We want a robot vacuum and mop that looks after itself, for flats and family homes with pets, hard floors and a few rugs. Buyers are tired of rinsing mops and cutting hair off brushes. So the dock has to charge the robot, empty its dust, refill its water, and wash the mop in hot water and dry it. It should hold at least 3 litres of clean water, 2.5 of dirty water and 2 of dust. Whatever people still clean by hand should come apart without tools.

The robot must get under furniture with 90 mm of clearance and between chair legs 400 mm apart. It has to cross door sills up to 45 mm, which is where most robots give up. It should wipe right up to the skirting on at least one side and get crumbs out of room corners. Rugs with up to 8 mm of pile must stay dry when it drives over them with a wet mop. We're promising 3.1 hours on a charge.

The dock stands against a wall in a hallway or utility room. With the robot parked, keep it within 450 mm wide, 500 deep and 520 high, and the set under 17 kg dry so one person can carry it home. It runs on 230 V with our usual detachable C13 lead and may draw 1,100 W at most. There's water and mains in one box, so it has to pass household appliance safety. Plan on 200,000 sets a year at a build cost of about €300 for robot and dock together. Processes and suppliers are up to you.

**Design reasoning**

**What the house asks of it**

I budget 15.4 kg for the set, 5.1 kg of it for the robot. That is 50 N, or 25 N per drive wheel if the caster carries nothing. The hard cases are a 45 mm sill, the dock's ramp, hair, and a leak near the mains.

**Under the sofa and over the sill**

1. *Round body, 350 mm wide and 79.8 mm high.* It turns on the spot between chair legs. The laser scanner must see over the body, but fixed at that height its cap would stand at 94.9 mm, too high for the sofa. So a rack lifts it 16 mm. Lowered, it looks out through a slot in the tail, and a front camera covers the way ahead.

2. *Small wheels with climbing arms.* A wheel can't roll over an edge higher than its axle, so a 45 mm sill needs more than 90 mm of diameter, all of the furniture clearance. I use 70 mm wheels on 60 mm swing arms that drop 35 mm, a caster that extends 33 mm, and a 50 mm climbing arm on each axle. Its roller reaches 50 + 10 − 35 = 25 mm below the tyre.
   - Climbing arm: needs 25 N × 50 mm = 1.25 N m; gives 0.4 × 64/12 × 0.9 = 1.9 N m.
   - Drive wheel: the steepest slope in its track on the ramp, about 16° at the parking chocks, needs 50 × sin 16° / 2 × 0.035 = 0.24 N m; the motor gives 0.006 × 56.3 × 0.85 = 0.29 N m. Rolling over the ramp's front edge, a step of about 3.9 mm, takes 25 N × 16 mm = 0.40 N m for a moment, within the 1.05 N m peak.
   - Caster lift: gives 0.15 / 0.0048 × 0.9 = 28 N. That raises the nose if the mass centre is within 28 × 130 / 50 = 73 mm of the axle.
   - Wheel lift: a cable helps the spring push the wheel down. It gives 36 N × 43 mm = 1.5 N m at the start but only 36 × 24 = 0.86 N m at full drop, where half the robot's weight asks for 1.33 N m. The motor's peak, spring and caster must make up the rest.

3. *Steel wheel gears.* The 1.05 N m peak on a 13.8 mm radius puts 76 N on a tooth. At 3.4 mm width, module 0.6 and a form factor of 0.3, that is about 124 MPa, too much for acetal. Only the motor's first pinion is acetal. The outer axle bearing sits inside the wheel, so the weight on the tyre barely bends the 5 mm axle.

**Hair, corners and skirting**

4. *Two half rollers instead of one long one.* Spiral blades lead hair to an 8 mm gap in the middle instead of into the bearings. The blades reach 1 mm below the tyres. The drive gives 0.01 × 8.6 × 0.9 = 0.078 N m, or 3.8 N at the blade tips, at 1,200 rpm. The guard snaps off, and each roller slides 7.6 mm off its shaft into the gap.

5. *Side brush on a swinging arm.* With the robot in a room corner, a fixed hub would be 99 mm from the corner, and the legs are 77 mm long. Swinging the arm 60° brings the hub to 57 mm. A ring slips at 0.5 N m, so an 11 N knock on the 45 mm arm folds it without breaking gears.

6. *One flat, vibrating mop.* In the same tail space, two touching discs could be only 96 mm each and wipe 193 mm. The flat cloth wipes 310 mm. It shifts 25 mm to the right, lifts 10 mm, and shakes through 2 mm at 4,000 strokes a minute. The shaking runs across the shift, so the slots take its force and the rack doesn't. The lift gives 28 N and the shift 14 N.

**A dock with mains and water in it**

7. *Robot parks tail first; tanks on top.* Dust port, water inlet, contacts and mop are all at the tail, so ducts and hoses stay short. Tanks beside the robot would have about 45 mm of width each, so 3 litres would need a slab about 450 mm long and 150 mm high, awkward to carry and rinse. On top they lift straight out. Dust bag and detergent sit behind the magnetic front panel.

8. *Power supply and control board above a shelf, pumps below.* A drip tray covers the inlet's terminals and most of the supply and board. It must cover all of both; how it passes the emptying blower has to be worked out. The heater has to hang with the pumps, so it is sealed, earthed and thermally fused. The shells round the mains are flame-retardant.

9. *Heater and emptying blower never run together.* Each takes 1,000 W, which leaves 100 W at the plug for the 20 V, 5 A supply. Two relays feed them in turn.

10. *A travelling wash carriage.* Two strip brushes and a spray nozzle run 250 mm along one rod under the vibrating mop, which needs less water and heat than a full-width bath. The dirty tank fills through a riser ending 12 mm above its full level, so the tank can't drain back.

**Where the €300 goes**

11. *Few kinds of drive.* Wheels, brush and mop use brushed motors of one can size; brushless ones would each need a three-phase driver. Ten micro gear motors share one frame size in three ratios, and six of them carry the same pinion.

**Making 200,000 sets**

- Housings, ducts and tanks: injection moulded, with 0.5° to 1.3° of draft on most walls over 3 mm high and cored tall bosses. PC-ABS V0 for chassis, bay and dock frame; ABS or ABS V0 for shells; PP for the dock's tanks.
- Gear cases and drive wheels: moulded PA6-GF30. Caster slider and dock rack: acetal. Tyres: TPU.
- Most gears, pulleys and the climbing arms: pressed and sintered steel, so their bores and flats come from the press. The stepped wheel gears: metal injection moulded and hardened.
- Shafts: turned stainless steel. Flat seals and cloth: die-cut. Contacts: stamped.
- Bought: motors, blowers, pumps, heaters, battery, scanner, camera, sensors, bearings and belts.
- Where one moulding plugs into another, one round hole locates it and slots take up 0.4% of shrinkage.

**Leads that have to move**

Twelve leads and hoses cross the robot's joints. Nine hang in a loop between a tied post or boss on the chassis and a hold on the moving part. Those of the brush motor, brush cam and flank sensor move little and only have some slack. In the dock, the carriage's hose and lead have loops long enough for both ends of its run.

**Assembly and service**

1. Dock base, ramp, wash tray and carriage.
2. Lower shell with bay, pumps, heaters, supply and board; then frame, duct, blower, upper shell, tank well and rear cover. Tanks, lid, bag and panel last.
3. Robot chassis: caster, side arm, battery, wheel modules, brush deck, mop, scanner, then air and water parts.
4. Sensors and main board, tied loops, upper frame, bumper, dust bin and magnetic covers.

The user reaches rollers, side brush, bin, mop, tanks, bag and strainer without tools. The battery is behind three screws, but its plug is on the main board, under the upper frame and its eight screws.

**Check against the brief**

- Furniture and chair legs: met, 79.8 mm high with the scanner down, under 90 mm of clearance, and 350 mm wide between legs 400 mm apart.
- 45 mm sill: to be tested. With the caster fully out and the wheels 15 mm down, which just keeps the lifted mop off the floor, the bottom cover's front edge is 10 + 15 + 18 × 150/130 = 45.8 mm up. With 25 mm of caster travel it would be only about 37 mm up (10 + 10 + 15 × 150/130), and the nose would have to ride up the edge. The 33 mm leave the slider 11.5 mm of guide instead of 19.5; whether that and 0.8 mm to spare are enough, and the wheel lift's full-drop torque, need testing first. At full drop the controller runs the wheel lift at its motor's 0.22 N m peak, which gives 0.86 × 0.22 / 0.15 = 1.26 N m. The wheel spring is ordered to pull at least 4 N there, which adds 4 N × 22 mm = 0.09 N m and makes 1.35 N m for the 1.33 N m needed.
- Skirting: met on the right; the cloth reaches 5 mm past the robot's side. Corners: the side brush's legs reach into them on the right; how many crumbs they bring out is to be tested.
- Rugs: to be tested. The mop lifts 10 mm for 8 mm of pile, which leaves 2 mm if tyres and caster sink in alike. The wheel lifts can raise the tail further.
- 3.1 hours: to be tested. The 92 Wh pack allows 30 W on average. Full suction and brush alone take 62 W, which lasts 1.5 hours at most, so the promise holds only on a quiet setting. In that setting the controller slows blower and brush until the whole robot takes 29 W, which lasts 92 / 29 = 3.2 hours if a new pack gives all its rated charge; the reserve for ageing has to be worked out, and the speeds, and how well it cleans at them, are to be found by trial. May the promise name the setting?
- Dock size: met, 409 × 494 × 470 mm of the 450 × 500 × 520 mm allowed, over the wall spacers, with the robot parked and the lid shut. The open lid also needs free height above and up to 76 mm behind the shell; upright, 40 mm is enough. So the dock can't stand hard against the wall. Two hollow spacers, moulded on the rear cover above the height of a skirting, keep the shell 60 mm off it, because the C13 plug and its cord need more room than the upright lid, which then leans on the wall. That makes the depth about 434 + 60 = 494 mm; the fit of your lead is to be tested.
- Mass: not shown yet. The 15.4 kg is a budget, 1.6 kg under the limit of 17 kg; the pieces' masses must be added up and the first set weighed dry.
- Tanks and bag: met, about 3.8 l clean (3 asked), 2.9 l dirty at the full sensor (2.5 asked), 2.4 l dust (2 asked). The dirty tank can stop the job first.
- Power: to be tested. Heater or blower plus the supply's full 100 W output make 1,100 W before the supply's own losses, so while either runs the controller switches off the dryer and the charge pins. That leaves 24 W for four pumps, up to 8 W for the wash motor and about 3 W for the rest. These 35 W are 41 W at the plug if the supply is 85% efficient, which makes about 1,041 W in all. Heater and blower must be bought with a tolerance that stays within the other 59 W. The C14 inlet takes the C13 lead.
- Cleaning without tools: met for rollers, side brush, bin, mop, tanks, bag and strainer; missed for the caster wheel, held by a pressed pin. The side brush's soft hub snaps over a steel stud on its drive, where a screw would need a driver; its hold on rugs is to be tested. The caster's pin must snap into open slots, but the fork's glass-filled cheeks end 3.5 mm below it and hardly give; a lip that springs and still holds on rugs has to be worked out.
- Self-care and hair: the dock has a unit for each job; how hot the wash water gets, how dry the mop gets and how much hair still winds on are to be tested.
- Appliance safety: missed as long as the drip tray leaves the last 18 mm of the board and 4 mm of the supply bare beside the emptying blower, and 4 mm of the board along its front edge; all else is to be tested.
- €300: not costed. All pieces, tools and assembly must be priced before release. Shared motors and pinions, moulded housings and sintered gears serve it.

Trade-offs I accept: the robot is light, so the mop presses with only about 4 N before the wheel springs lift the body (an estimate, to be tested). One more miss stays open: the wash brushes reach 145 mm off centre, so the cloth's outer 10 mm at each side isn't brushed, nor about 5 mm along its front and back edges. The carriage must run 10 mm further each way, and its brushes must grow by 5 mm at each end; how both fit the trough is still to be drawn. If dirt holds the drain pump open, about 50 ml in the riser and hose can run back into the tray, which holds about 0.2 l.

The model doesn't yet have the full drip tray, the caster's open slots or the longer wash run and brushes; they and the open tests must be done before release.

design.py (build123d, millimetres) builds the pieces and their assembly, and ends with product, the parts list, where each made piece names the folder of its shop programs. Its other words: bodies: what moves as one, the first standing still; joins: how the copies of a body hold; joints: a tree, each at 0 in the pose drawn; stops: copies that meet at the end of a range; loops: pins that close a linkage; couples: gears, screws, belts and cables; followers: pushed along until they touch; springs: their two ends; cables: drawn only; order: each copy with the way it comes from, and how far; show: about six seconds of the product at work; bends: pressed aside as the other moves; limbs: a latch, tab or flap that bends as part of its piece; yearly: how many are made in a year; spec: the ratings, loads, sizes and flows of such a product; drives: what moves each axis. Part 1 of 5:

FILE: design.py
import math
from contextlib import contextmanager
from functools import cache

from build123d import *


def polar(radius, angle, about=(0, 0)):
    return about[0] + radius * math.cos(math.radians(angle)), about[1] + radius * math.sin(math.radians(angle))


def bearing_of(a, b):
    return math.degrees(math.atan2(b[1] - a[1], b[0] - a[0]))


def both(*points):
    """The points and their mirror images in x."""
    return [(s * x, y) for x, y in points for s in (1, -1)]


# ------------------------------------------------------------------ sizes
DRAFT, ROUND_DRAFT, SHUT_OFF = 0.6, 1.3, 4  # degrees, on every moulded wall over 3 high, on tubes and posts that have room for more, and where steel shuts on steel
BACKLASH, SHIFT = 0.2, 0.3  # in modules; pinions are shifted out, wheels in
MODULE, RACK_MODULE = 0.6, 0.8
PINION_Z, WHEEL_Z = 12, 46
STAGE = MODULE * (PINION_Z + WHEEL_Z) / 2
RACK_R = RACK_MODULE * PINION_Z / 2
PILOT_DEPTH = {2.2: 6, 2.9: 9}
SPIGOT, PIVOT, PLAY = 5.6, 6, 0.15  # keeper spigots, pivot pins, running play
MAGNET_D, MAGNET_H = 6, 2
N20_FACE, N20_PITCH, N20_GAP = 2.5, 9, 4  # N20 gear motor: plate that it is screwed to, M1.6 threads, face to pinion
N20_GEARS, MOTOR_FLAT, FLAT_DEPTH = (9, 12.5), 0.5, 1  # its short and its long gearbox; flats of bought and of made shafts
CAN_D, CAN_L, CAN_PITCH = 24.4, 30.8, 17  # 370 motor, M3 threads
CLAMP_BACK, CLAMP_SIDE, CAP_SIDE = 12, 9.2, 7.5  # screws of a motor clamp and of a pivot cap

# The robot, in its own frame: z = 0 is its floor, it looks toward -y, its left side is +x.
PARKED, NOSE_DOWN, DRIVE_OUT = (0, -42, 22.7), 3, 605
ROBOT_R, ROBOT_H, WALL = 175, 79.8, 2
FLOOR, RIM, DECK, CEILING = 12, 24, 35, 72.6  # undersides of floor, rear deck and upper frame; top of the rim
CHASSIS_R, STEP_Y, CHASSIS_SPRUE = 169.5, 62, (-16, -57)
CORNER_R, ROOT_R = 1.5, 0.8  # inside corners of 3 mm walls; those of thinner walls, and roots of ribs
SHRINK_ROOM = 0.004  # two mouldings differ by up to this share of a length
BOND, NEST, LEAD_IN, PIN_HOLE = 0.05, 0.2, 0.3, 1.98  # play of a bonded seat and of a bonded nest; chamfer of bores; hole of a 2 mm pin
FOAM, TAPE, SQUEEZE = 3, 1.5, 0.28  # foam sheet, foam tape, and the share by which they are squeezed
COVER_Z, COVER_R, SEAM_Y = 76.6, 165, -30.5
BUMPER_Y, BUMPER_END, BUMPER_FOOT, BUMPER_TRAVEL = -3, 17, 21, 3
BUMPER_SHELF, REAR_WALL_Y = CEILING + WALL + 0.2, 22
NOTCH_AT, NOTCH_W, NOTCH_TOP = 227.5, 96, 38
BEZEL_W, BEZEL_Z, WINDOW_W, WINDOW_Z, WINDOW_Y = 103, (24.5, 70.5), 86, (37.5, 67.5), -165
BEZEL_RIBS, BUMPER_HEEL = 12, (30, 1.5)  # steps of the bezel's funnel; length and height by which the bumper's foot steps up at its ends
LENS_X, LIGHT_X, RANGER_X, OPTICS_Z = -21.5, 0, 19, 45.5
FLANK_Y, FLANK_Z, FLANK_DEPTH = (-70, -29), (27.5, 72.5), 7
BUTTON_Y, MICROPHONES = -99.5, [(0, -80.5), (23, -123), (-23, -123)]
KEYS, KEY_ROOT = both((12, BUTTON_Y)), 26
BUMPER_PEGS, BUMPER_EAR, BUMPER_SPRING, BUMPER_FLAG = both((68, -131)), (71.6, 73.2), (57, -160, 28), (124, -103)
BUMPER_SLOT = 6.2
FRAME_SCREWS = both((86, -98), (154, 28), (146, 74), (76, 146))
COVER_PEGS, FRONT_MAGNETS, COVER_MAGNETS = both((100, -70)), both((46, -124), (124, -44)), both((115, -12), (62, 132))

# Wheel modules: x for the left one, places as (y, z)
WHEEL_X, WHEEL_W, WHEEL_D, RIM_D = 123, 18, 70, 61
AXLE, ARM_L, ARM_PIVOT_Z, ARM_SWING, TRAIN_AT = (0, 35), 60, 27, 35, 160
ARM_PIVOT = (-math.sqrt(ARM_L**2 - (AXLE[1] - ARM_PIVOT_Z) ** 2), ARM_PIVOT_Z)
TRAIN = [(k * STAGE * math.cos(math.radians(TRAIN_AT)), AXLE[1] + k * STAGE * math.sin(math.radians(TRAIN_AT))) for k in range(4)]
GEAR_W, GEAR_STEP, OUTPUT_X = 3.4, 3.7, 99.2
CASE_IN, CASE_OUT, CUP_X, SLEEVE_X, GUARD_X = 98.9, 112.5, 84, 135, 143
HORN, CASE_SCREWS, HEEL = (-49, 69.5), [(-36, 22.4), (-63.1, 45)], (15, 170, 5)  # heel: reach, bearing, width
HORN_WEB, LIFT_CABLE, CABLE_EYE = 2.4, 0.6, (2.65, 6)  # length of the web under the horn's pin; cable; radius and reach of its eye
CLIMB_Z = (12, 38, 64)  # pinion, idler, arm
CLIMB_X, CLIMB_L, CLIMB_W, CLIMB_PITCH, CLIMB_HUB, STUB_D = 135.5, 50, 3.8, 18, 9.5, 9
CLIMB_STOW, CLIMB_SWING, CLUTCH = 12, 132, (6, 12, 5.4)  # stowed, the arm points this far above the level; clutch: bore, outside, width
CLIMB_LEAD_R = 8.6  # from the pivot to the hole for the climbing motor's lead
AXLE_WASHER = (5.3, 15, 1.2)  # ISO 7093
WASHER_X = CLIMB_X + CLIMB_HUB + 0.2
AXLE_X, WHEEL_BEARINGS = (97.2, 148.6), (110.5, 121.5)
SADDLES_X = (CUP_X - 2.8, GUARD_X + 7.8)
SPRING_X, SPRING_POST_Y, SPRING_PIN, DRUM, DRUM_R, LIFT_MOTOR_X = 102, 41, 3.6, (52, 62), 4, 112.5
HOME_X, HOME_Z = LIFT_MOTOR_X + 19.8, DRUM[1] - 15  # the home sensor is bonded to the outer rib of the lift motor

# Brush deck, places as (y, z)
BRUSH, BRUSH_R, BRUSH_HALF, BRUSH_GAP = (-20, 19.5), 20.6, 80, 8  # the blades reach 1 below the tyres
TUNNEL_R = BRUSH_R + 0.7
DECK_PIVOT, DECK_ARM_X, DECK_LIFT = (-80, 19.5), 73, 8
CROSS_SHAFT, BRUSH_MOTOR, CAM_AXIS, CAM_R, CAM_THROW = (-48, 46), (-55, 30.07), (-57, 26), 7, 1.6
UPRIGHT_X, BELT_X, PULLEY_Z, OUTLET_W, OUTLET_Y = 56, 87.5, (16, 36), 44, 10.3
GUARD_HALF, GUARD_HOOK_X, GUARD_HOOK_W, PULLEY_SEAT = 94.5, 65, 8, 6
DECK_SENSOR = (UPRIGHT_X + 1.2, -58)

# Caster, side arm, battery, bin, tank
CASTER_Y, CASTER_D, CASTER_TRAIL, CASTER_LIFT, CASTER_ROOF, SLIDER_D = -137.5, 24, 7, 33, 28, 13
CASTER_PINION = (CASTER_Y + 9 + RACK_R, 38)
SIDE_PIVOT, SIDE_AT, SIDE_SWING, SIDE_Z, SECTOR_Z = (-90, -127), 135, 60, (19, 30.5, 33), 52
SIDE_IDLER, SIDE_L = STAGE, STAGE + MODULE * (WHEEL_Z - 2 * SHIFT + 0.6)
SIDE_SCREWS, SIDE_TUBE, SECTOR_LEVEL = [(-12.5, 0), (31.2, 12.4), (31.2, -12.4)], 20, 46.2
SWING_MOTOR = (SIDE_PIVOT[0] + RACK_MODULE * (SECTOR_Z + PINION_Z) / 2, SIDE_PIVOT[1])
PACK, PACK_Y, PACK_PAD = (135, 38, 38), -90.5, 2  # eight 18650 cells in their sleeve, under a foam pad
PACK_ROOF = FLOOR + PACK[2] + PACK_PAD * (1 - SQUEEZE)
TOLERANCE_RING = (18.91, 20.45, 4.6)  # bore, outside, width
BOARD, BOARD_Z, BOARD_SCREWS = (-78, 78, -142, -70), 57, [(0, -91), *both((63, -98), (52, -126))]
BOTTOM_SCREWS, CAMERA_SCREWS, CAMERA_Z = [(0, -60), *both((42, -117))], both((29, -146)), 38
SUNK = 2.4  # the heads of the bottom cover's screws lie flush
CLIFF_SENSORS, CARPET_SENSOR, SPEAKER = both((42, -142), (155, 0)), (75, -125), (104, -92)
BIN, BIN_TOP, FILTER_X, FILTER_Z, FLAP_X, FLAP_Z = (-55, 55, 12, 60), 74.7, (-48, -17), (45, 68), (25, 49), (40, 64)
FILTER_PANEL, FILTER_DEPTH = (-49.5, 22.5, 18.5, 70.5), 14
TANK, TANK_TOP, TANK_SCREW, PUMP = (57, 95.5, 9, 61.5), 57, (76, 66), (-76, 36)
BIN_SPRUE, TANK_SPRUE = ((sum(plan[:2]) / 2, sum(plan[2:]) / 2) for plan in (BIN, TANK))

# Tail: blower, ducts, lidar, mop
BLOWER, BLOWER_D, BLOWER_TOP, AIR_DUCT_SCREWS = (-88, 100), 64, 60, [(-63, 57.5), (-41.7, 83.6)]
AIR_DUCT_Z, AIR_DUCT_WALL, BLOWER_INLET, BLOWER_SEAL = (43, 70.6), 1.7, 22, (32, 2)
PORT_X, PORT_W, DUST_DUCT_SCREWS, CONTACT_X, CONTACT_Z, REFILL_Z = 112, 24, [(58, 101.6), (104, 88.4)], 42, 46, 48
LIDAR_Y, LIDAR_D, LIDAR_LIFT, CAP_D = 128, 50, 16, 52
LIDAR_RACK_X, LIDAR_PINION = -30, (139, 54.5)
LIDAR_ROD, LIDAR_ROD_D, RECEIVERS = (-29.5, 123), 3, both((45, 158))
MOP_Y, MOP_LIFT, MOP_PRESS, MOP_REACH, MOP_THROW = 67, 10, 1.5, 25, 1  # press: how far it can be driven into the pile of its cloth
MOP_Z = (3, 5.5, 8.2, 18.5)  # undersides of plate, shaker, carrier and frame
MOP_TOP = MOP_Z[3] + N20_FACE + MOP_LIFT
MOP_GUIDES, GUIDE_D, GUIDE_TOP = both((38, 98)), 9, 52
MOP_RACK_X, MOP_PINION, REACH_MOTOR, SHAKE_MOTOR = 38, (121, 49), (-42, 116), (8, 84)
MOP_PEGS, MOP_NOZZLE, SCANNER_LEAD, PACK_LEAD = both((26, 116)), (24, 94), (0, -14), (12, -75)
CARRIER_POSTS, SHAKER_POSTS, MOP_MAGNETS = [(72, 84), (-58, 84), (12, 150)], [(60, 104), (0, 136), (-62, 104)], both((48, 128), (38, 80))  # two posts guide, the third only carries
FREE_SLOT, PEG_FLOAT = 7.2, 0.8  # width of the slot of a post that only carries; the plate's second peg floats so far each way
FREE_SHOULDER = 10  # across the shoulder of the carrier's free post
RACK_OVERRUN = 7  # the carrier's rack runs on so far past its travel, and ends in whole teeth

# Ties of the service loops
TIE_W, TIE_T, TIE_HEAD = 2.5, 1, (3.6, 4.6)  # strap; height and width of the head
TIE_POST_D, TIE_POST_TOP, TIE_Z, SHAKE_TIE_Z, WHEEL_TIE_X = 4, 53, 50, 45.5, 124
TIE_POSTS = {"shake": (2, 66.5), "mop reach": (-21.5, 102.5), "scanner": (26, 107), "side brush": (-113, -113)}
CORD_D, WIRES_D, HOSE_D = 2.4, 1.8, 3  # six-core lead, bundle of single wires, mop hose

# The dock: y = 0 is the front edge of its white shell.
DOCK_W, DOCK_H, DOCK_D, SHELL_D, SKIN, FOOT_H = 409, 470, 211, 202, 3, 3
HALF = DOCK_W / 2
LID_Z, LID_R, LID_OPEN, HINGE, HINGE_X = 435, 33, 100, (215, 435), 135
KNUCKLE, KNUCKLE_W, CHEEK, LID_STOP, HINGE_PLAY = 7.6, 20.8, 4.4, 14, 0.25
SEAM_LOW, SEAM_HIGH, SEAM_RISE = 280, 294.5, (124, 170)
PANEL_HALF, PANEL_FOOT, PANEL_SEAM, PANEL_R = 202, 142, 289, 25
PANEL_BACK, PANEL_EDGE, PANEL_FACE, PANEL_FLAT = -21, -29, -34, 110
PLINTH_HALF, GRIP_HALF, LAMP_W = 195, 60, 23
BAY_HALF, BAY_TOP, BAY_CENTRE, BAY_R, BASE_TOP = 176, 134, -46, 184, 23
GUIDE_ROLLER, PILLAR_R, LINTEL_NOTCHES, REVEAL = (182, 3, 79), 12, (31, 108, 113), 0.6  # reveal: the groove along the shell's seams
RAMP_HALF, RAMP_Y, RAMP_R, TRACK, RIB_PITCH = 202, -210, 52, (100, 146), 6
SHELF_Z, TUB_Z, BAY_SPRUE = 137, 297, (0, 70)
BASE_SCREWS, TUB_SCREWS, BAY_SCREWS = both((186, 45), (186, 184)), both((186, 100), (186, 150)), both((162, 86), (60, 138))
FRONT_SCREWS, BACK_SCREWS = both((150, 320), (150, 412)), both((158, 190), (158, 262))
PANEL_PEGS, PANEL_MAGNETS = both((175, 310), (175, 418)), both((120, 282), (120, 150.5))
BAG_ROOM, SOAP_ROOM, ROOM_BACK = (-88, 184, 160, 273), (-186, -98, 160, 273), 72
SOAP_X = sum(SOAP_ROOM[:2]) / 2
EXTRACTOR, DUCT_Z, DUCT_Y = (10, 214), (82, 215), (112, 152)
CLEAN_TANK, DIRTY_TANK, TANK_H = (-181, 6, 20, 190), (14, 181, 20, 190), 140
TANK_WALL, WELL_HALF, WELL_DRAIN, STANDPIPE, FULL_Z = 3.4, 201, (189, 125), (189, 70), 424
VALVES, SOAP_VALVE = [(-120, 120), (140, 162)], (-167, 175.5)
RISER_BORE, RISER_TOP = 19.6, 436  # over the dirty tank's valve
SHELF_HOLES = [(-55, -26, 144, 156), (32, 60, 145, 156), (132, 152, 108, 146), (-169, -156, 102, 126)]
WASH_REACH, WASH_HALF, WASH_Z, WASH_ROD_Y, WASH_MOTOR_Y = 125, 22, 16, 150, 170
DOCK_PUMPS, HEATER, DRYER, SUPPLY, DOCK_BOARD = [(-20, 176), (24, 176), (68, 176), (150, 176)], (-108, 182), (-128, 134), (-98, 170), (-146, -36, 79, 137)
DOCK_BOARD_Z, INLET, HEATER_GAP, MANIFOLD, BAG_SENSOR = 147, (-102.5, 215), 5, (-76, 157), (165, 226)
DRIP_TRAY, DRIP_Z, DRIP_SCREWS = (-166, -54, ROOM_BACK + SKIN + 8, 200), 232, [(-130, 250), (-70, 250)]
LOW_SCREWS, HIGH_SCREWS = both((160, 14)), both((170, 412))  # of the rear cover
WALL_GAP, WALL_SPACERS = 60, both((165, 312.5))  # room for the C13 plug and the open lid
KERB_H, CHOCK_H = 2.5, 2
FRAME_PARTING, FRAME_ROOM = 2.5, 0.7  # room between the frame and the upper shell, beside the pads of their screws
BEACON, BEACON_Z, BEACON_ROOM = (70, 16, 11), 112, 0.6


# ------------------------------------------------------------------ sketches
def rect(x0, x1, y0, y1, r=0):
    with BuildSketch(mode=Mode.PRIVATE) as s:
        with Locations(((x0 + x1) / 2, (y0 + y1) / 2)):
            RectangleRounded(abs(x1 - x0), abs(y1 - y0), r) if r else Rectangle(abs(x1 - x0), abs(y1 - y0))
    return s.sketch


def rects(w, h, points, r=0):
    with BuildSketch(mode=Mode.PRIVATE) as s:
        with Locations(*points):
            RectangleRounded(w, h, r) if r else Rectangle(w, h)
    return s.sketch


def discs(d, points=((0, 0),), bore=0):
    with BuildSketch(mode=Mode.PRIVATE) as s:
        with Locations(*points):
            Circle(d / 2)
            if bore:
                Circle(bore / 2, mode=Mode.SUBTRACT)
    return s.sketch


def poly(*points, r=0):
    turning = sum(a[0] * b[1] - a[1] * b[0] for a, b in zip(points, points[1:] + points[:1]))
    with BuildSketch(mode=Mode.PRIVATE) as s:
        Polygon(*(points if turning > 0 else points[::-1]), align=None)
        if r:
            fillet(s.vertices(), r)
    return s.sketch


def wrap(*circles):
    """The outline of a band laid round circles (x, y, radius), given anticlockwise."""
    runs = []
    for a, b in zip(circles, circles[1:] + circles[:1]):
        out = bearing_of(a, b) - math.degrees(math.acos((a[2] - b[2]) / math.dist(a[:2], b[:2])))
        runs.append((polar(a[2], out, a), polar(b[2], out, b), out, b))
    with BuildSketch(mode=Mode.PRIVATE) as s:
        with BuildLine():
            for (start, end, out, c), following in zip(runs, runs[1:] + runs[:1]):
                Line(start, end)
                ThreePointArc(end, polar(c[2], out + (following[2] - out) % 360 / 2, c), following[0])
        make_face()
    return s.sketch


def slot(a, b, d):
    return wrap((*a, d / 2), (*b, d / 2))


def hole_and_slots(d, points):
    """For the pegs of another moulding: a round hole locates the first, and the others lie in slots that point at it."""
    first, *others = points
    ends = [[polar(math.dist(first, at) * (1 + s * SHRINK_ROOM), bearing_of(first, at), first) for s in (1, -1)] for at in others]
    return discs(d, [first]) + [slot(*pair, d) for pair in ends]


def d_shape(d, over_flat):
    """A round with one flat, which looks toward +y."""
    return discs(d) - rect(-d, d, over_flat - d / 2, d)


def bonded_bore(d, flat):
    """For a shaft with a flat, which carries the torque; retaining compound takes up the play."""
    return d_shape(d + BOND, d - flat + BOND)


def inset(outline, by):
    with BuildSketch(mode=Mode.PRIVATE) as s:
        add(outline)
        offset(amount=-by, kind=Kind.INTERSECTION)
    return s.sketch


def rim(outline, wall):
    return outline - inset(outline, wall)


def gear(module, teeth, shift, first=0, last=None):
    """Involute spur teeth of 20 degrees, one of them on +x; first to last gives a sector."""
    pitch, alpha = module * teeth / 2, math.radians(20)
    base, root, tip = pitch * math.cos(alpha), pitch - module * (1.25 - shift), pitch + module * (1 + shift)
    involute = lambda a: math.tan(a) - a
    thick = module * (math.pi / 2 + 2 * shift * math.tan(alpha)) - BACKLASH * module / 2
    half = lambda r: math.degrees(thick / (2 * pitch) + involute(alpha) - involute(math.acos(min(base / r, 1))))
    foot = base if base > root + 0.1 else root
    radii = (foot, (foot + tip) / 2, tip)
    with BuildSketch(mode=Mode.PRIVATE) as s:
        edges, ends = [], []
        for k in range(first, teeth if last is None else last + 1):
            at = 360 * k / teeth
            up, down = [polar(r, at - half(r)) for r in radii], [polar(r, at + half(r)) for r in radii[::-1]]
            ends.append((polar(root, at - half(foot)), polar(root, at + half(foot))))
            edges += [Edge.make_three_point_arc(*up), Edge.make_line(up[-1], down[0]), Edge.make_three_point_arc(*down)]
            if foot > root:
                edges += [Edge.make_line(ends[-1][0], up[0]), Edge.make_line(down[-1], ends[-1][1])]
        ends += [] if last is None else [((0, 0), (0, 0))]
        edges += [Edge.make_line(a[1], b[0]) for a, b in zip(ends, ends[1:] + ends[:1])]
        make_face(edges)
    return s.sketch


def rack_gaps(first, last):
    """Tooth gaps of a rack along x for the drive pinion: its pitch line is y = 0, the pinion lies at +y, and gap 0 is at x = 0."""
    m, lean = RACK_MODULE, math.tan(math.radians(20))
    half, floor, top = m * (math.pi / 4 + SHIFT * lean + BACKLASH / 4), -m * (1.25 + SHIFT), m * (1.2 - SHIFT)
    corners = ((-half - floor * lean, floor), (half + floor * lean, floor), (half + top * lean, top), (-half - top * lean, top))
    return Sketch() + [poly(*((x + k * math.pi * m, y) for x, y in corners)) for k in range(first, last + 1)]


# ------------------------------------------------------------------ features
ACROSS = {"x": Plane.YZ, "y": Plane.XZ, "z": Plane.XY}  # a sketch across x is drawn in (y, z), one across y in (x, z)


def prism(outline, start, end, along="z", draft=None, r=0):
    """The outline at start, extruded to end; its sides lean in by the draft, which low walls do without, and r rounds the rim of its end."""
    draft = (DRAFT if abs(end - start) > 3.01 else 0) if draft is None else draft
    plane = ACROSS[along].offset(-start if along == "y" else start)
    way = Vector(*(float(a == along) for a in "xyz")) * (end - start)
    solids = []
    for face in outline.faces():
        solid = Solid.extrude(plane * face, way)
        sides = [f for f in solid.faces() if abs(f.normal_at().dot(way.normalized())) < 0.5]
        solid = solid.draft(sides, Plane(plane.origin, z_dir=way), draft) if draft else solid
        solids.append(solid.fillet(r, solid.faces().sort_by(Axis(plane.origin, way))[-1].edges()) if r else solid)
    return Part(Compound(solids).wrapped)


GATHERED = []


@contextmanager
def together():
    """The pads inside are joined in one go, and then the pockets are cut in one."""
    GATHERED.append({Mode.ADD: [], Mode.SUBTRACT: []})
    yield
    for mode, solids in GATHERED.pop().items():
        if solids:
            add(solids, mode=mode)


def feature(solid, mode):
    GATHERED[-1][mode].extend(solid.solids()) if GATHERED else add(solid, mode=mode)


def pad(outline, start, end, along="z", draft=None, r=0):
    feature(prism(outline, start, end, along, draft, r), Mode.ADD)


def pocket(outline, start, end, along="z", draft=None, r=0):
    feature(prism(outline, start, end, along, draft, r), Mode.SUBTRACT)


def holes(d, points, start, end, along="z"):
    pocket(discs(d, points), start, end, along, 0)


def lead_in(d, points, mouth, inward, along="z"):
    """The chamfer at the mouth of a bore that runs up (1) or down (-1) its axis."""
    pocket(discs(d + 2 * LEAD_IN, points), mouth, mouth + inward * LEAD_IN, along, 45)


def pressed_bore(outline, start, end):
    """The bore of a sintered piece; its lead-in ends in a small flat, so that the punch has no feather edge."""
    pocket(outline, start, end, draft=0)
    lead_in(outline.bounding_box().size.X + 0.4, [(0, 0)], start, math.copysign(1, end - start))


def bores(d, points, start, end, along="z"):
    holes(d, points, start, end, along)
    lead_in(d, points, start, math.copysign(1, end - start), along)


def well(outline, start, end, wall, along="z"):
    """A cup that stands on a plate: open at start, closed at end."""
    pad(inset(outline, -wall), start, end + math.copysign(wall, end - start), along)
    pocket(outline, start, end, along)


def bosses(points, root, top, screw, along="z", depth=None):
    """Bosses for thread-forming screws; root is the plate's far face, from which tall ones are cored."""
    depth, way = depth or PILOT_DEPTH[screw], math.copysign(1, top - root)
    draft = ROUND_DRAFT if abs(top - root) > 28 else DRAFT
    pad(discs(2.2 * screw, points), top, root, along, -draft)
    bores(round(0.78 * screw, 1), points, top, top - way * depth, along)
    if abs(top - root) > depth + 3.5:
        pocket(discs(1.15 * screw, points), top - way * (depth + 1.5), root, along, -draft)


def sharp_edges(body, way):
    """The edges at which a body's surface turns by more than 45 degrees, outward (1) or inward (-1)."""
    sides = {}
    for face in body.faces():
        for edge in face.edges():
            sides.setdefault(edge, []).append((face.normal_at(edge @ 0.5), edge % 0.5))
    turn = lambda one, other: one[0].cross(other[0]).dot(one[1])
    return ShapeList(edge for edge, pair in sides.items() if len(pair) == 2 and way * turn(*pair) > 0.7)


def round_inside(builder, r=CORNER_R, shortest=3, where=lambda middle: True):
    """Rounds the inside corners of a piece, as far as it is built."""
    fillet([edge for edge in sharp_edges(builder, -1) if edge.length > shortest and where(edge @ 0.5)], r)


def passing_pin(back, face, half, start, end):
    """The pin of a mould that forms a hook through a window. Its face at +x forms the hook's arm; its back and flanks lean, and shut on the other half."""
    return prism(rect(back, face + 5, -half, half), start, end, draft=SHUT_OFF) & prism(rect(back - 5, face, -half - 5, half + 5), start, end, draft=0.5)


def turned(*profile):
    """A body of revolution about z through the corners (radius, z)."""
    return Solid.revolve((Plane.XZ * poly(*profile)).face(), 360, Axis.Z)


# ------------------------------------------------------------------ features that several pieces share
def n20_holes(at, start, end, along="z", turn=0):
    """Clearance for the boss and the two screws of an N20 gear motor."""
    return discs(4.3, [at]) + discs(1.8, [polar(N20_PITCH / 2, turn + a, at) for a in (0, 180)]), start, end, along, 0


def motor_seat(face_x, back, axis, root):
    """Two ribs, and two bosses with a web between them, that carry an N20 gear motor lying along x."""
    y, z = axis
    pad(rects(1.6, 12, [(face_x + back * d, y) for d in (5, 19)]) + rects(1.6, 2 * CLAMP_SIDE - 3.6, [(face_x + back * CLAMP_BACK, y)]), z - 5, root, draft=-DRAFT)
    bosses([(face_x + back * CLAMP_BACK, y + s * CLAMP_SIDE) for s in (1, -1)], root, z + 5, 2.2)


def saddles(points, z, root):
    """Lower halves of pivots along x, each between the two bosses of its cap."""
    pad(rects(3, 2 * CAP_SIDE, points), z, root, draft=-DRAFT)
    bosses([(x, y + s * CAP_SIDE) for x, y in points for s in (1, -1)], root, z, 2.2)
    for x, y in points:
        holes(PIVOT + PLAY, [(y, z)], x - 3, x + 3, "x")


def keepers(points, root, shoulder, top):
    """Spigots for a washer and screw, on which a slotted plate slides."""
    if shoulder > root:
        pad(discs(SPIGOT + 2, points), shoulder, root, draft=-DRAFT)
    pad(discs(SPIGOT, points), shoulder, top, draft=0)


def wide_slots(runs, width):
    """For keeper spigots that run from one point to another: the ends stop them, and the flanks stand clear."""
    return Sketch() + [Pos(*a) * Rot(0, 0, bearing_of(a, b)) * rect(-(SPIGOT + PLAY) / 2, math.dist(a, b) + (SPIGOT + PLAY) / 2, -width / 2, width / 2, SPIGOT / 2) for a, b in runs]


def upright_rack(x, pinion, first, last):
    """The tooth gaps of an upright rack that looks toward +y."""
    return prism(Pos(pinion[0] - RACK_R, pinion[1]) * Rot(0, 0, -90) * rack_gaps(-last, -first), x - 4, x + 4, "x", 0)


RACK_TIP = RACK_MODULE * (1 - SHIFT) - RACK_R  # from the pinion's axis to the rack's tips


# ------------------------------------------------------------------ chassis, frame and covers
def side_recess():
    hub = polar(SIDE_L, SIDE_AT, SIDE_PIVOT)
    return wrap((*SIDE_PIVOT, 18.6), (*hub, 18.3), (hub[0] - 60, hub[1] - 12, 18), (SIDE_PIVOT[0] - 10, SIDE_PIVOT[1] - 70, 30))


def pack_room():
    return rects(PACK[0] + 1.6, PACK[1] + 1, [(0, PACK_Y)], 1.5)


def floor_opening():
    """One opening for the brush deck and both wheel modules."""
    left = [(CUP_X - 0.2, -47), (CUP_X - 0.2, -73.6), (GUARD_X + 2.2, -73.6), (GUARD_X + 2.2, -48.8), (149, -48.8), (149, 61.5), (134, 61.5), (134, 37), (96, 37), (96, 11), (26, 11), (26, 12)]
    return poly(*left, *((-x, y) for x, y in left[::-1]))


def shake_slot():
    """The shake motor and the mop's hose travel in it."""
    return Sketch() + [slot((x, y), (x - MOP_REACH, y), d) for (x, y), d in ((SHAKE_MOTOR, CAN_D + 1.6), (MOP_NOZZLE, 7))]


def swing_lead_window():
    return prism(rect(SWING_MOTOR[0] - 3, SWING_MOTOR[0] + 3, SWING_MOTOR[1] - 11, SWING_MOTOR[1] - 5), FLOOR, FLOOR + 8, draft=SHUT_OFF)


def make_chassis():
    top, deck = FLOOR + WALL, DECK + WALL
    bowl = turned((0, FLOOR), (160, FLOOR), (CHASSIS_R, 21), (CHASSIS_R, 23), (CHASSIS_R - 0.15, deck), (0, deck))
    with BuildPart() as chassis:
        add(bowl)
        add(turned((0, top), (159.2, top), (167.2, 21.8), (167.4, deck), (0, deck)), mode=Mode.SUBTRACT)
        pocket(rect(-200, 200, -200, 0), RIM, deck, draft=-DRAFT)
        # raised rear deck over the mop, and the roof over the side arm
        add(prism(rect(-200, 200, STEP_Y, 200) + inset(side_recess(), -WALL), deck, FLOOR, draft=-DRAFT) & bowl)
        # well of the battery and guide of the lidar
        pad(inset(pack_room(), -1.6), FLOOR, PACK_ROOF + 2.2)
        pad(discs(LIDAR_D + 5, [(0, LIDAR_Y)]), deck, 62)
        round_inside(chassis, ROOT_R, 0, lambda middle: abs(middle.Z - top) < 0.1 or abs(middle.Z - deck) < 0.1)
        with together():
            # wells of the caster, swing motor and left bumper sensor
            swing_room, flag_room = rects(11, 13, [SWING_MOTOR]), rects(9, 9, [BUMPER_FLAG])
            pad(discs(44.6, [(0, CASTER_Y)]), FLOOR, CASTER_ROOF + WALL)
            pad(inset(swing_room, -2), FLOOR, SECTOR_LEVEL - N20_GAP + N20_FACE)
            pad(rects(13, 13, [BUMPER_FLAG]), deck, FLOOR, draft=-DRAFT)
            pad(rim(rects(13, 11, both(BUMPER_FLAG)), 1.5 - NEST / 2), deck, deck + 3)
            # guides of the caster, side arm and mop
            pad(discs(SLIDER_D + 5, [(0, CASTER_Y)]), CASTER_ROOF, 62)
            pad(discs(SIDE_TUBE + 4.4, [SIDE_PIVOT]), deck, SECTOR_LEVEL - 0.2)
            pad(discs(GUIDE_D + 4.2, MOP_GUIDES), deck, GUIDE_TOP)
            # seats of the small motors, saddles of the wheel arms and of the brush deck
            motor_seat(3 + N20_GAP, 1, CASTER_PINION, FLOOR)
            pad(rects(3.2, 2.4, [(3 + N20_GAP + CLAMP_BACK, CASTER_PINION[0] + CLAMP_SIDE + 2.8)]), CASTER_PINION[1] + 5, FLOOR, draft=-DRAFT)
            motor_seat(MOP_RACK_X + 3 + N20_GAP, 1, MOP_PINION, DECK)
            motor_seat(LIDAR_RACK_X - 3 - N20_GAP, -1, LIDAR_PINION, DECK)
            for side in (1, -1):
                motor_seat(side * LIFT_MOTOR_X, side, DRUM, FLOOR)
                pad(rects(1.6, 6, [(side * (HOME_X + 0.5), DRUM[0])]), HOME_Z - 2 - BOND, FLOOR, draft=-DRAFT)  # the home sensor stands on this ledge
            saddles(both(*((x, ARM_PIVOT[0]) for x in SADDLES_X)), ARM_PIVOT[1], FLOOR)
            saddles(both((DECK_ARM_X + 4.3, DECK_PIVOT[0] - 1)), DECK_PIVOT[1], FLOOR)
            pad(rects(3, 12, [(-UPRIGHT_X - N20_GAP - 3, CAM_AXIS[0])]), top, CAM_AXIS[1] - CAM_R + CAM_THROW)
            # ribbed posts of the wheel springs, whose tips the upper frame holds, and pockets of the bumper springs
            pad(discs(SPRING_PIN + 0.9, both((SPRING_X, SPRING_POST_Y))), HORN[1] - 2.9, FLOOR, draft=-DRAFT)
            pad(discs(SPRING_PIN, both((SPRING_X, SPRING_POST_Y))), HORN[1] - 2.9, CEILING + WALL - 0.2, draft=0)
            for side in (1, -1):
                pad(rect(side * (SPRING_X - 0.8), side * (SPRING_X + 0.8), SPRING_POST_Y, STEP_Y + 0.5), DRUM[1] - 3, FLOOR, draft=-DRAFT)
            x, y, z = BUMPER_SPRING
            pad(rects(9.2, 10, both((x, y + 9))), top, z + 3)
            pocket(rects(5.6, 10, both((x, y + 7))), z + 3, z - 2.5, draft=0)
            pocket(rects(5.6, 6.4, both((x, y + 9))), FLOOR, z - 4.5)
            # nests of sensors, speaker, tank, bin and blower
            pad(Pos(*DECK_SENSOR) * (rect(-2.5, 4.5, -3.5, 3.5) - rects(6 + BOND, 4 + BOND, [(0, 0)])), top, top + 1.5)
            pad(rects(11, 19, CLIFF_SENSORS) + discs(15, [CARPET_SENSOR]) + discs(31, [SPEAKER], 28), top, top + 3)
            pad(rect(-30, 30, BIN[3], STEP_Y + 0.5) + rects(1.6, 30, both((BIN[1] + 0.8, 36))) + rects(20, 1.3, both((40, BIN[2] - 0.3))), top, top + 3)
            pad(rect(BIN[0] - 3.1, BIN[0] - 1.7, BIN[2], BIN[3] - 13), 60, FLOOR, draft=-0.5)  # keeps the leads out of the bin's bay
            pad(discs(47, [BLOWER], 44), deck, deck + 3)
            # posts to which the service loops are tied
            pad(discs(TIE_POST_D, TIE_POSTS.values()), TIE_POST_TOP, deck, draft=-DRAFT)
            # screw bosses
            bosses(FRAME_SCREWS, FLOOR, CEILING, 2.9)
            bosses(BOARD_SCREWS, FLOOR, BOARD_Z, 2.2)
            bosses(CAMERA_SCREWS, FLOOR, CAMERA_Z, 2.2)
            bosses([(PUMP[0], PUMP[1] + s * 18) for s in (1, -1)], FLOOR, 20, 2.2)
            bosses([TANK_SCREW], DECK, TANK_TOP, 2.2)
            bosses(both((CONTACT_X, 159)), DECK, CONTACT_Z, 2.2)
            bosses(DUST_DUCT_SCREWS, DECK, FLAP_Z[1], 2.2)
            bosses(AIR_DUCT_SCREWS[:1], FLOOR, AIR_DUCT_Z[1] - WALL, 2.2)
            pad(rects(3.4, 3.5, [(AIR_DUCT_SCREWS[0][0], STEP_Y - 1)]), DECK + WALL, top, draft=-DRAFT)  # ties that boss to the step
            bosses(AIR_DUCT_SCREWS[1:], DECK, AIR_DUCT_Z[1] - WALL, 2.2)
            pad(discs(13.4, BOTTOM_SCREWS), top, top + SUNK)
            pad(discs(6.6, BOTTOM_SCREWS), top + SUNK, top + 10)
            # rooms that are cored from below
            pocket(rect(-200, 200, STEP_Y + WALL, 200), FLOOR, MOP_TOP)
            pocket(rect(-200, 200, STEP_Y + WALL + 0.2, 200) - discs(GUIDE_D + 4.2, MOP_GUIDES) - discs(6.6, [LIDAR_ROD]), MOP_TOP, DECK, r=ROOT_R)
            holes(LIDAR_ROD_D + BOND, [LIDAR_ROD], MOP_TOP, deck)
            pocket(side_recess(), FLOOR, DECK, r=ROOT_R)
            pocket(pack_room(), FLOOR, PACK_ROOF, r=ROOT_R)
            pocket(discs(41.4, [(0, CASTER_Y)]), FLOOR, CASTER_ROOF, r=ROOT_R)
            pocket(swing_room, FLOOR, SECTOR_LEVEL - N20_GAP)
            pocket(flag_room, FLOOR, DECK)
            feature(turned((160, FLOOR), (CHASSIS_R, 21), (200, 21), (200, FLOOR)), Mode.SUBTRACT)
            # openings
            pocket(floor_opening(), FLOOR, top, draft=0)
            pocket(floor_opening() & rect(-200, 200, STEP_Y - 2, STEP_Y), top, top + ROOT_R)
            pocket(discs(SLIDER_D + PLAY, [(0, CASTER_Y)]) + rect(-3.1, 3.1, CASTER_Y, CASTER_Y + 10.4) + rect(-8, 8, CASTER_Y + 7.7, CASTER_Y + 10.4), 62, CASTER_ROOF, draft=0.5)
            pocket(rect(-2.4, 2.4, CASTER_Y - 11, CASTER_Y), 62, CEILING - 3.1 - CASTER_LIFT, draft=0.5)
            pocket(discs(SIDE_TUBE + PLAY, [SIDE_PIVOT]), DECK, SECTOR_LEVEL, draft=0.5)
            pocket(*n20_holes(SWING_MOTOR, 40, 48, turn=90))
            pocket(hole_and_slots(GUIDE_D + PLAY, MOP_GUIDES), MOP_TOP, GUIDE_TOP, draft=0.5)  # the guide beside the rack leads
            pocket(discs(LIDAR_D + 0.8, [(0, LIDAR_Y)]) + rect(-40, 0, LIDAR_ROD[1] - 4.4, LIDAR_PINION[0] + RACK_TIP + 0.4) + rect(-3, 3, LIDAR_Y - 29, LIDAR_Y), 62, deck, draft=0.5)
            pocket(shake_slot() + rects(15, 14, [REACH_MOTOR], 2) + rects(8, 10, [(MOP_RACK_X, MOP_PINION[0] + RACK_TIP - 3)]), DECK, deck)
            pocket(rects(8 + NEST, 16 + NEST, CLIFF_SENSORS) + discs(12 + NEST, [CARPET_SENSOR]), top, top + 3)
            pocket(rects(6, 13, CLIFF_SENSORS) + discs(10, [CARPET_SENSOR]) + discs(3, [polar(7, a, SPEAKER) for a in range(0, 360, 60)]), FLOOR, top)
            pocket(rects(16, 6, [PACK_LEAD], 2), PACK_ROOF - 1, PACK_ROOF + 3, draft=0)
            feature(swing_lead_window(), Mode.SUBTRACT)
            pocket(discs(8, [BIN_SPRUE, TANK_SPRUE]), top, top - 0.6)  # clear the marks of their sprues
            pocket(discs(9.6, BOTTOM_SCREWS), FLOOR, FLOOR + SUNK)
            holes(2.3, BOTTOM_SCREWS, FLOOR + SUNK, top + 8.5)
    return chassis.part


def make_bottom_cover():
    with BuildPart() as cover:
        outline = (rect(-74, 74, -150, -47, 8) - discs(43, [(0, CASTER_Y)]) - rects(12, 34, [(x, y - 7) for x, y in CLIFF_SENSORS[:2]], 2)) - inset(side_recess(), -1)
        pad(outline.faces().sort_by(SortBy.AREA)[-1], FLOOR - WALL, FLOOR)
        pad(discs(9.2, BOTTOM_SCREWS), FLOOR, FLOOR + SUNK)
        pocket(discs(6, BOTTOM_SCREWS), FLOOR - WALL, FLOOR - WALL + SUNK)
        holes(3.2, BOTTOM_SCREWS, FLOOR, FLOOR + SUNK)
        pocket(rects(9, 14, [(CARPET_SENSOR[0] - 3, CARPET_SENSOR[1])]), FLOOR - WALL, FLOOR)
        pocket(discs(6.4, [CHASSIS_SPRUE]), FLOOR, FLOOR - 0.4)  # clears the mark of the sprue
    return cover.part


def rear_ports():
    """Lidar window, charge contacts, refill port, dust port and exhaust grille."""
    ports = rect(-55, 55, 63.5, 71.5, 2) + rects(12, 11, both((CONTACT_X, CONTACT_Z + 8)), 1.5) + discs(9, [(0, REFILL_Z)])
    ports += rects(PORT_W, 24, [(PORT_X, sum(FLAP_Z) / 2)], 3) + rects(28, 2.4, [(-108, z) for z in range(41, 62, 4)], 1)
    return prism(ports, 110, 200, "y", 0) - prism(discs(2 * 171), 0, 90, draft=0)


def bumper_slots(d, behind=0):
    """Slots about the bumper's pegs, as long as its travel."""
    return Sketch() + [slot((x, y + behind), (x, y - BUMPER_TRAVEL), d) for x, y in BUMPER_PEGS]


BUMPER_KEEP = BUMPER_EAR[1] + PLAY


def make_upper_frame():
    top, behind = CEILING + WALL, rect(-200, 200, REAR_WALL_Y, 200)
    with BuildPart() as frame:
        pad(discs(2 * 158) + (discs(2 * ROBOT_R) & behind), CEILING, top)
        pad(discs(2 * ROBOT_R, bore=2 * 172.2) & behind, CEILING, BUMPER_FOOT + 1, draft=0.5)
        pad((discs(2 * ROBOT_R, bore=2 * 173.3) & behind) - rect(-58, 58, 0, 200), top, ROBOT_H - 0.4)
        # ribs under the top covers, sunken pegs of the bumper, and both stops of the wheel arms
        pad(discs(2 * 141, bore=2 * 139) + rects(272, 1.6, [(0, SEAM_Y + s * 3) for s in (1, -1)]) + (discs(2 * 170, bore=2 * 168) & behind), top, COVER_Z)
        floor = BUMPER_EAR[0] - PLAY
        pad(bumper_slots(15.2, BUMPER_TRAVEL), CEILING, floor - 1.5)
        pocket(bumper_slots(11.8, BUMPER_TRAVEL), COVER_Z, floor, draft=ROUND_DRAFT)
        pad(discs(6.4, BUMPER_PEGS), floor - 1.5, BUMPER_KEEP - 7.7, draft=ROUND_DRAFT)
        keepers(BUMPER_PEGS, floor, floor, BUMPER_KEEP)
        holes(2.3, BUMPER_PEGS, BUMPER_KEEP, BUMPER_KEEP - 6.5)
        pad(rects(3.4, 8, both((CASE_OUT - 1.9, 9.8))), CEILING, AXLE[1] + 15.7)
        y, z = polar(HEEL[0], HEEL[1] - ARM_SWING, ARM_PIVOT)
        posts = both((CASE_OUT - 1, y - 2.2))
        pad(discs(6.4, posts), z + HEEL[2] / 2, CEILING, draft=-ROUND_DRAFT)
        pocket(discs(3, posts), z + HEEL[2] / 2 + WALL, top, draft=-ROUND_DRAFT)
        pocket(rect(BIN[0] - 1, BIN[1] + 1, BIN[2] - 1, STEP_Y + 1.6, 3) + discs(CAP_D + 1, [(0, LIDAR_Y)]) + rects(60, 14, [(0, BUTTON_Y)], 3), CEILING, COVER_Z, draft=0)
        pocket(discs(3.2, FRAME_SCREWS) + hole_and_slots(4 + 2 * PLAY, COVER_PEGS) + discs(MAGNET_D + BOND, FRONT_MAGNETS + COVER_MAGNETS) + discs(3, MICROPHONES), CEILING, top)
        pocket(rects(BIN[1] - BIN[0] + 6, BIN_LATCH[0] + 8, [(0, BIN_LATCHES[0][1])], 1), CEILING, top)
        for d, points in ((SPRING_PIN + 2 * PLAY, both((SPRING_X, SPRING_POST_Y))), (LIDAR_ROD_D + 0.1, [LIDAR_ROD])):
            pocket(hole_and_slots(d, points), CEILING, top)
            pocket(hole_and_slots(d + 1.6, points), CEILING, CEILING + 0.8, draft=45)
        pocket(discs(7, FRAME_SCREWS), top - 0.6, COVER_Z)
        add(rear_ports(), mode=Mode.SUBTRACT)
    return frame.part


def top_outline():
    return discs(2 * COVER_R, [(0, -1)]) + (discs(2 * 173) & poly((-155, 3), (155, 3), (200, 52), (200, 200), (-200, 200), (-200, 52)))


def make_front_cover():
    top = COVER_Z + WALL
    with BuildPart() as cover:
        pad(top_outline() & rect(-200, 200, -200, SEAM_Y - 0.2), COVER_Z, top)
        chamfer(cover.edges().group_by(Axis.Z)[-1].filter_by(GeomType.CIRCLE), 0.6)
        pad(discs(4, COVER_PEGS), COVER_Z, CEILING, draft=0)
        pad(discs(MAGNET_D + 3, FRONT_MAGNETS, MAGNET_D + BOND), COVER_Z, COVER_Z - MAGNET_H)
        pocket(rects(58, 16, [(0, BUTTON_Y)], 5), top, top - 0.8, draft=72)
        pocket(rects(48, 7, [(0, BUTTON_Y)], 3) + discs(1.4, MICROPHONES), COVER_Z, top)
    return cover.part

def make_bin_cover():
    top = COVER_Z + WALL
    with BuildPart() as cover:
        pad(top_outline() & rect(-200, 200, SEAM_Y + 0.2, 200), COVER_Z, top)
        pad(discs(MAGNET_D + 3, COVER_MAGNETS, MAGNET_D + BOND), COVER_Z, COVER_Z - MAGNET_H)
        pocket(discs(CAP_D + 1, [(0, LIDAR_Y)]) + rect(-19, 19, SEAM_Y - 2, SEAM_Y + 1.8, 1), COVER_Z, top)
    return cover.part


def make_button_strip():
    with BuildPart() as strip:
        pad(rects(58, 13, [(0, BUTTON_Y)], 3), COVER_Z - 1.2, COVER_Z)
        pad(rects(23.2, 6.4, KEYS, 2.8), COVER_Z, COVER_Z + 1.7)
        pad(discs(3.2, KEYS), COVER_Z - 1.2, BOARD_Z + BOARD_T + 5.25)  # plungers over the tact switches
        pocket(rects(2 * KEY_ROOT, 1.2, [(0, BUTTON_Y + s * 4.1) for s in (1, -1)]) + rects(0.8, 8, [(0, BUTTON_Y)]), COVER_Z - 1.2, COVER_Z)
    return strip.part


# ------------------------------------------------------------------ bumper and optics
def bumper_skin(proud=0):
    return Pos(0, BUMPER_Y) * turned((0, 0), (174.8 + proud, 0), (173.3 + proud, 120), (0, 120))


def notch(grow=0):
    """The arch through which the side arm swings."""
    half, top = NOTCH_W / 2 + grow, NOTCH_TOP + grow
    return Pos(0, BUMPER_Y) * Rot(0, 0, NOTCH_AT) * prism(poly((-half - 3, 10), (half + 3, 10), (half - 2, top), (2 - half, top), r=4 + grow), 150, 210, "x", 0)


def bezel_outline():
    return rect(-BEZEL_W / 2, BEZEL_W / 2, *BEZEL_Z, 9)


def flank_outline():
    return rect(*FLANK_Y, *FLANK_Z, 5)


def bumper_windows():
    inside = Pos(0, BUMPER_Y) * prism(discs(2 * 169), 0, 90, draft=0)
    return prism(bezel_outline(), -150, -200, "y", 0) - inside, prism(flank_outline(), -150, -200, "x", 0) - inside


def make_bumper():
    foot, shelf = BUMPER_FOOT, BUMPER_SHELF
    skin = [(175.2, foot), (175.2, foot + 3), (174.5, foot + 5), (174.3, 46), (174.1, 46.2), (173.8, 73), (173.55, 73.2), (173.5, 79.3), (173, ROBOT_H)]
    x, y, z = BUMPER_SPRING
    with BuildPart() as bumper:
        add(Pos(0, BUMPER_Y) * turned(*skin, (171.6, ROBOT_H), (171, shelf + 1.6), (153, shelf + 1.6), (153, shelf), (171.3, shelf), (171.9, foot)))
        add(notch(4) & Pos(0, BUMPER_Y) * turned((173, foot), (175.2, foot), (174.9, 45), (173, 45)))
        pocket(rect(-200, 200, BUMPER_END, 200), foot, ROBOT_H, draft=-DRAFT)
        pocket(rect(-200, 200, BUMPER_END - BUMPER_HEEL[0], 200), foot, foot + BUMPER_HEEL[1])
        pocket(rect(-200, 200, BUMPER_END - 12, 200) & discs(2 * 170, [(0, BUMPER_Y)]), shelf - 0.5, shelf + 2)
        # sunken ears under the frame's keepers, spring pads and sensor flags
        pad(Sketch() + [wrap((px, py - BUMPER_TRAVEL, 5.4), (px + math.copysign(5, px), py - 13, 9)) for px, py in BUMPER_PEGS], shelf, shelf + 1.6)
        pad(bumper_slots(11), shelf + 1.6, BUMPER_EAR[0], draft=ROUND_DRAFT)
        pocket(bumper_slots(7.8), shelf + 1.6, BUMPER_EAR[1], draft=ROUND_DRAFT)
        pocket(wide_slots([((x, y), (x, y - BUMPER_TRAVEL)) for x, y in BUMPER_PEGS], BUMPER_SLOT), *BUMPER_EAR)
        add(prism(rects(2.4, 10, both((x, y - 5.05))), z - 3, shelf, draft=-0.5) & bumper_skin(-1.5))
        add(prism(rects(1.6, 18, both((BUMPER_FLAG[0], BUMPER_FLAG[1] - 9 - BUMPER_TRAVEL / 2))), DECK + WALL + 3.3, shelf, draft=-0.5) & bumper_skin(-1.5))
        add([notch(), *bumper_windows()], mode=Mode.SUBTRACT)
    return bumper.part


def window_outline():
    return rect(-WINDOW_W / 2, WINDOW_W / 2, *WINDOW_Z, 3.5)


def make_bezel():
    wide, narrow = (BEZEL_W / 2 - 2, BEZEL_Z[0] + 1.5, BEZEL_Z[1] - 1, 8), (WINDOW_W / 2 - 0.6, WINDOW_Z[0] + 0.6, WINDOW_Z[1] - 0.6, 2.9)  # half width, foot, top, corner
    front, mouth = -179, rect(-wide[0], *wide)
    rise = (WINDOW_Y - 1.2 - front) / BEZEL_RIBS
    with BuildPart() as bezel:
        pad(bezel_outline(), WINDOW_Y + 2, -180, "y", 0.5)
        add(bumper_skin(0.3), mode=Mode.INTERSECT)
        # the funnel goes in by fine concentric steps, which catch stray light
        for k in range(BEZEL_RIBS):
            half, foot, top, r = (a + (b - a) * (k + 0.5) / BEZEL_RIBS for a, b in zip(wide, narrow))
            pocket(rect(-half, half, foot, top, r), front + k * rise, front + (k + 1) * rise, "y", 3)
        pocket(inset(window_outline(), 0.6), WINDOW_Y - 1.2, WINDOW_Y, "y")
        pocket(window_outline(), WINDOW_Y, WINDOW_Y + 2, "y")
        # cored from behind
        groove = (inset(bezel_outline(), 1.7) - rect(-WINDOW_W / 2 - 1.6, WINDOW_W / 2 + 1.6, WINDOW_Z[0] - 1.6, ROBOT_H, 5)) & rect(-60, 60, 0, WINDOW_Z[1] - 1)
        funnel = loft([Plane.XZ.offset(-front) * inset(mouth, -2.4), Plane.XZ.offset(-WINDOW_Y + 1.2) * inset(window_outline(), -1.8)], ruled=True, mode=Mode.PRIVATE)
        add((prism(groove, WINDOW_Y + 2, -176, "y") & bumper_skin(-1.6)) - funnel, mode=Mode.SUBTRACT)
    return bezel.part


def apertures():
    return discs(10.5, [(LENS_X, OPTICS_Z)]) + rects(15, 11, [(LIGHT_X, OPTICS_Z)], 3) + rects(17, 10, [(RANGER_X, OPTICS_Z)], 3.5)


def make_front_window():
    with BuildPart() as window:
        pad(inset(window_outline(), 0.05), WINDOW_Y + 1.6, WINDOW_Y, "y")
        pad(inset(apertures(), 0.1), WINDOW_Y, WINDOW_Y - 1.2, "y")
        pocket(discs(5.5, [(LENS_X, OPTICS_Z)]) + rects(10.5, 6.5, [(LIGHT_X, OPTICS_Z)], 1.5), WINDOW_Y - 1.2, WINDOW_Y - 0.4, "y")
    return window.part


def make_sensor_fascia():
    with BuildPart() as fascia:
        pad((inset(window_outline(), 0.8) & rect(-50, 50, WINDOW_Z[0] + 1, OPTICS_Z + 7)) - apertures(), WINDOW_Y, WINDOW_Y - 1, "y")
    return fascia.part


def flank_pane():
    return poly((-64, 67), (-42.5, 67), (-49.5, 53), (-64, 53), r=1)


def make_flank_hood():
    mouth = poly((-67.5, 70), (-34, 70), (-55.5, 30), (-67.5, 30), r=3)
    with BuildPart() as hood:
        pad(inset(flank_outline(), 0.02), -150, -176, "x", 0.5)
        add(bumper_skin(0.3), mode=Mode.INTERSECT)
        add(bumper_skin(-FLANK_DEPTH), mode=Mode.SUBTRACT)
        add(prism(mouth, -176, -150, "x", 2) - bumper_skin(1.6 - FLANK_DEPTH), mode=Mode.SUBTRACT)
        add(prism(poly((-31, 67), (-31, 29.7), (-51.5, 29.7), r=1.2) + slot((-32.8, 68.3), (-32.6, 60), 3.2), -160, -176, "x") & bumper_skin(-1.7), mode=Mode.SUBTRACT)
        pocket(flank_pane(), -150, -176, "x", 0)
    return hood.part


# ------------------------------------------------------------------ gears and small parts that several drives share
def sintered_gear(module, teeth, shift, bore, width):
    with BuildPart() as part:
        pad(gear(module, teeth, shift), 0, width, draft=0)
        pressed_bore(bore, 0, width)
    return part.part


def hub_gear(shaft, hub, hub_length, entry):
    """A sintered wheel for a made shaft, which enters at the hub (-1) or at the face (1)."""
    with BuildPart() as part:
        pad(gear(MODULE, WHEEL_Z, -SHIFT), 0, GEAR_W, draft=0)
        pad(discs(hub), 0, -hub_length, draft=0)
        pressed_bore(bonded_bore(shaft, FLAT_DEPTH), *(GEAR_W, -hub_length)[::entry])
    return part.part


def make_motor_pinion():
    """Pressed on the knurl of a 2 mm motor shaft."""
    with BuildPart() as part:
        pad(gear(MODULE, PINION_Z, SHIFT), 0, 4, draft=0)
        bores(1.96, [(0, 0)], 0, 4)
    return part.part


def make_rack_pinion():
    return sintered_gear(RACK_MODULE, PINION_Z, SHIFT, bonded_bore(3, MOTOR_FLAT), 6)


def make_side_pinion():
    return sintered_gear(MODULE, PINION_Z, SHIFT, bonded_bore(3, MOTOR_FLAT), 4)


def make_climb_pinion():
    return sintered_gear(RACK_MODULE, CLIMB_Z[0], SHIFT, bonded_bore(4, MOTOR_FLAT), 4.5)


GEAR_BUSH = 2, 4, 3  # ISO 2795: bore, outside, length


def make_step_gear():
    """Hardened; it runs on two oil-filled bushes."""
    with BuildPart() as part:
        pad(gear(MODULE, WHEEL_Z, -SHIFT), 0, GEAR_W, draft=0)
        pad(gear(MODULE, PINION_Z, SHIFT), GEAR_W, GEAR_W + GEAR_STEP, draft=0)
        bores(GEAR_BUSH[1], [(0, 0)], 0, GEAR_W + GEAR_STEP)
    return part.part


def make_axle_gear():
    return hub_gear(AXLE_D, 9, OUTPUT_X - AXLE_X[0], 1)


def make_motor_clamp():
    """Holds an N20 gear motor whose face is at x = 0 and whose axis is z = 0."""
    ears = [(CLAMP_BACK, s * CLAMP_SIDE) for s in (1, -1)]
    motor = rect(-0.1, N20_GEARS[1] + 15.1, -6.1, 6.1)
    outline = rect(-1.6, N20_GEARS[1] + 16.6, -7.5, 7.5, 2.5)
    with BuildPart() as clamp:
        pad(outline + slot(*ears, 6), 5, 6.6)
        pad(inset(outline, 0.7), 6.6, 7.6)
        pad(outline - motor - rect(7, 17, -9, 9), 5, 2.7)
        holes(2.4, ears, 5, 7)
    return clamp.part


def make_pivot_cap():
    ears = [(0, s * CAP_SIDE) for s in (1, -1)]
    with BuildPart() as cap:
        pad(slot(*ears, 5), 0, 1.8)
        pad(discs(PIVOT + 3.8) & rect(-6, 6, 0, 6), -2.5, 2.5, "x", 0)
        holes(PIVOT + PLAY, [(0, 0)], -3, 3, "x")
        holes(2.4, ears, 0, 2)
    return cap.part


SHAFT_CHAMFER = 0.3


def flat_shaft(d, length, first, second):
    """A shaft along z with a flat at each end."""
    with BuildPart() as shaft:
        pad(discs(d), 0, length, draft=0)
        chamfer(shaft.edges().filter_by(GeomType.CIRCLE), SHAFT_CHAMFER)
        pocket(rect(d / 2 - FLAT_DEPTH, d, 0, first) + rect(d / 2 - FLAT_DEPTH, d, length - second, length), -d, d, "x", 0)
    return shaft.part


# ------------------------------------------------------------------ wheel modules
def climb_idler_place():
    near, far = (RACK_MODULE * (CLIMB_Z[1] + z) / 2 for z in CLIMB_Z[::2])
    return polar(near, bearing_of(ARM_PIVOT, AXLE) - math.degrees(math.acos((ARM_L**2 + near**2 - far**2) / (2 * ARM_L * near))), ARM_PIVOT)


IDLER = climb_idler_place()
CAN_SCREWS = [polar(CAN_PITCH / 2, TRAIN_AT + a, TRAIN[3]) for a in (90, -90)]
CLIMB_SCREWS = [polar(CLIMB_PITCH / 2, bearing_of(ARM_PIVOT, IDLER) + a, ARM_PIVOT) for a in (100, -80)]
GEAR_PINS = (98, 110), (99.5, 111.5)  # each is shut in between two blind holes


def case_outline():
    return wrap((*ARM_PIVOT, 13.3), (*AXLE, 16.6), (*TRAIN[2], 16.6), (*TRAIN[3], 13.3))


def horn_lug():
    return slot(HORN, (HORN[0], HORN[1] - 6), 6)
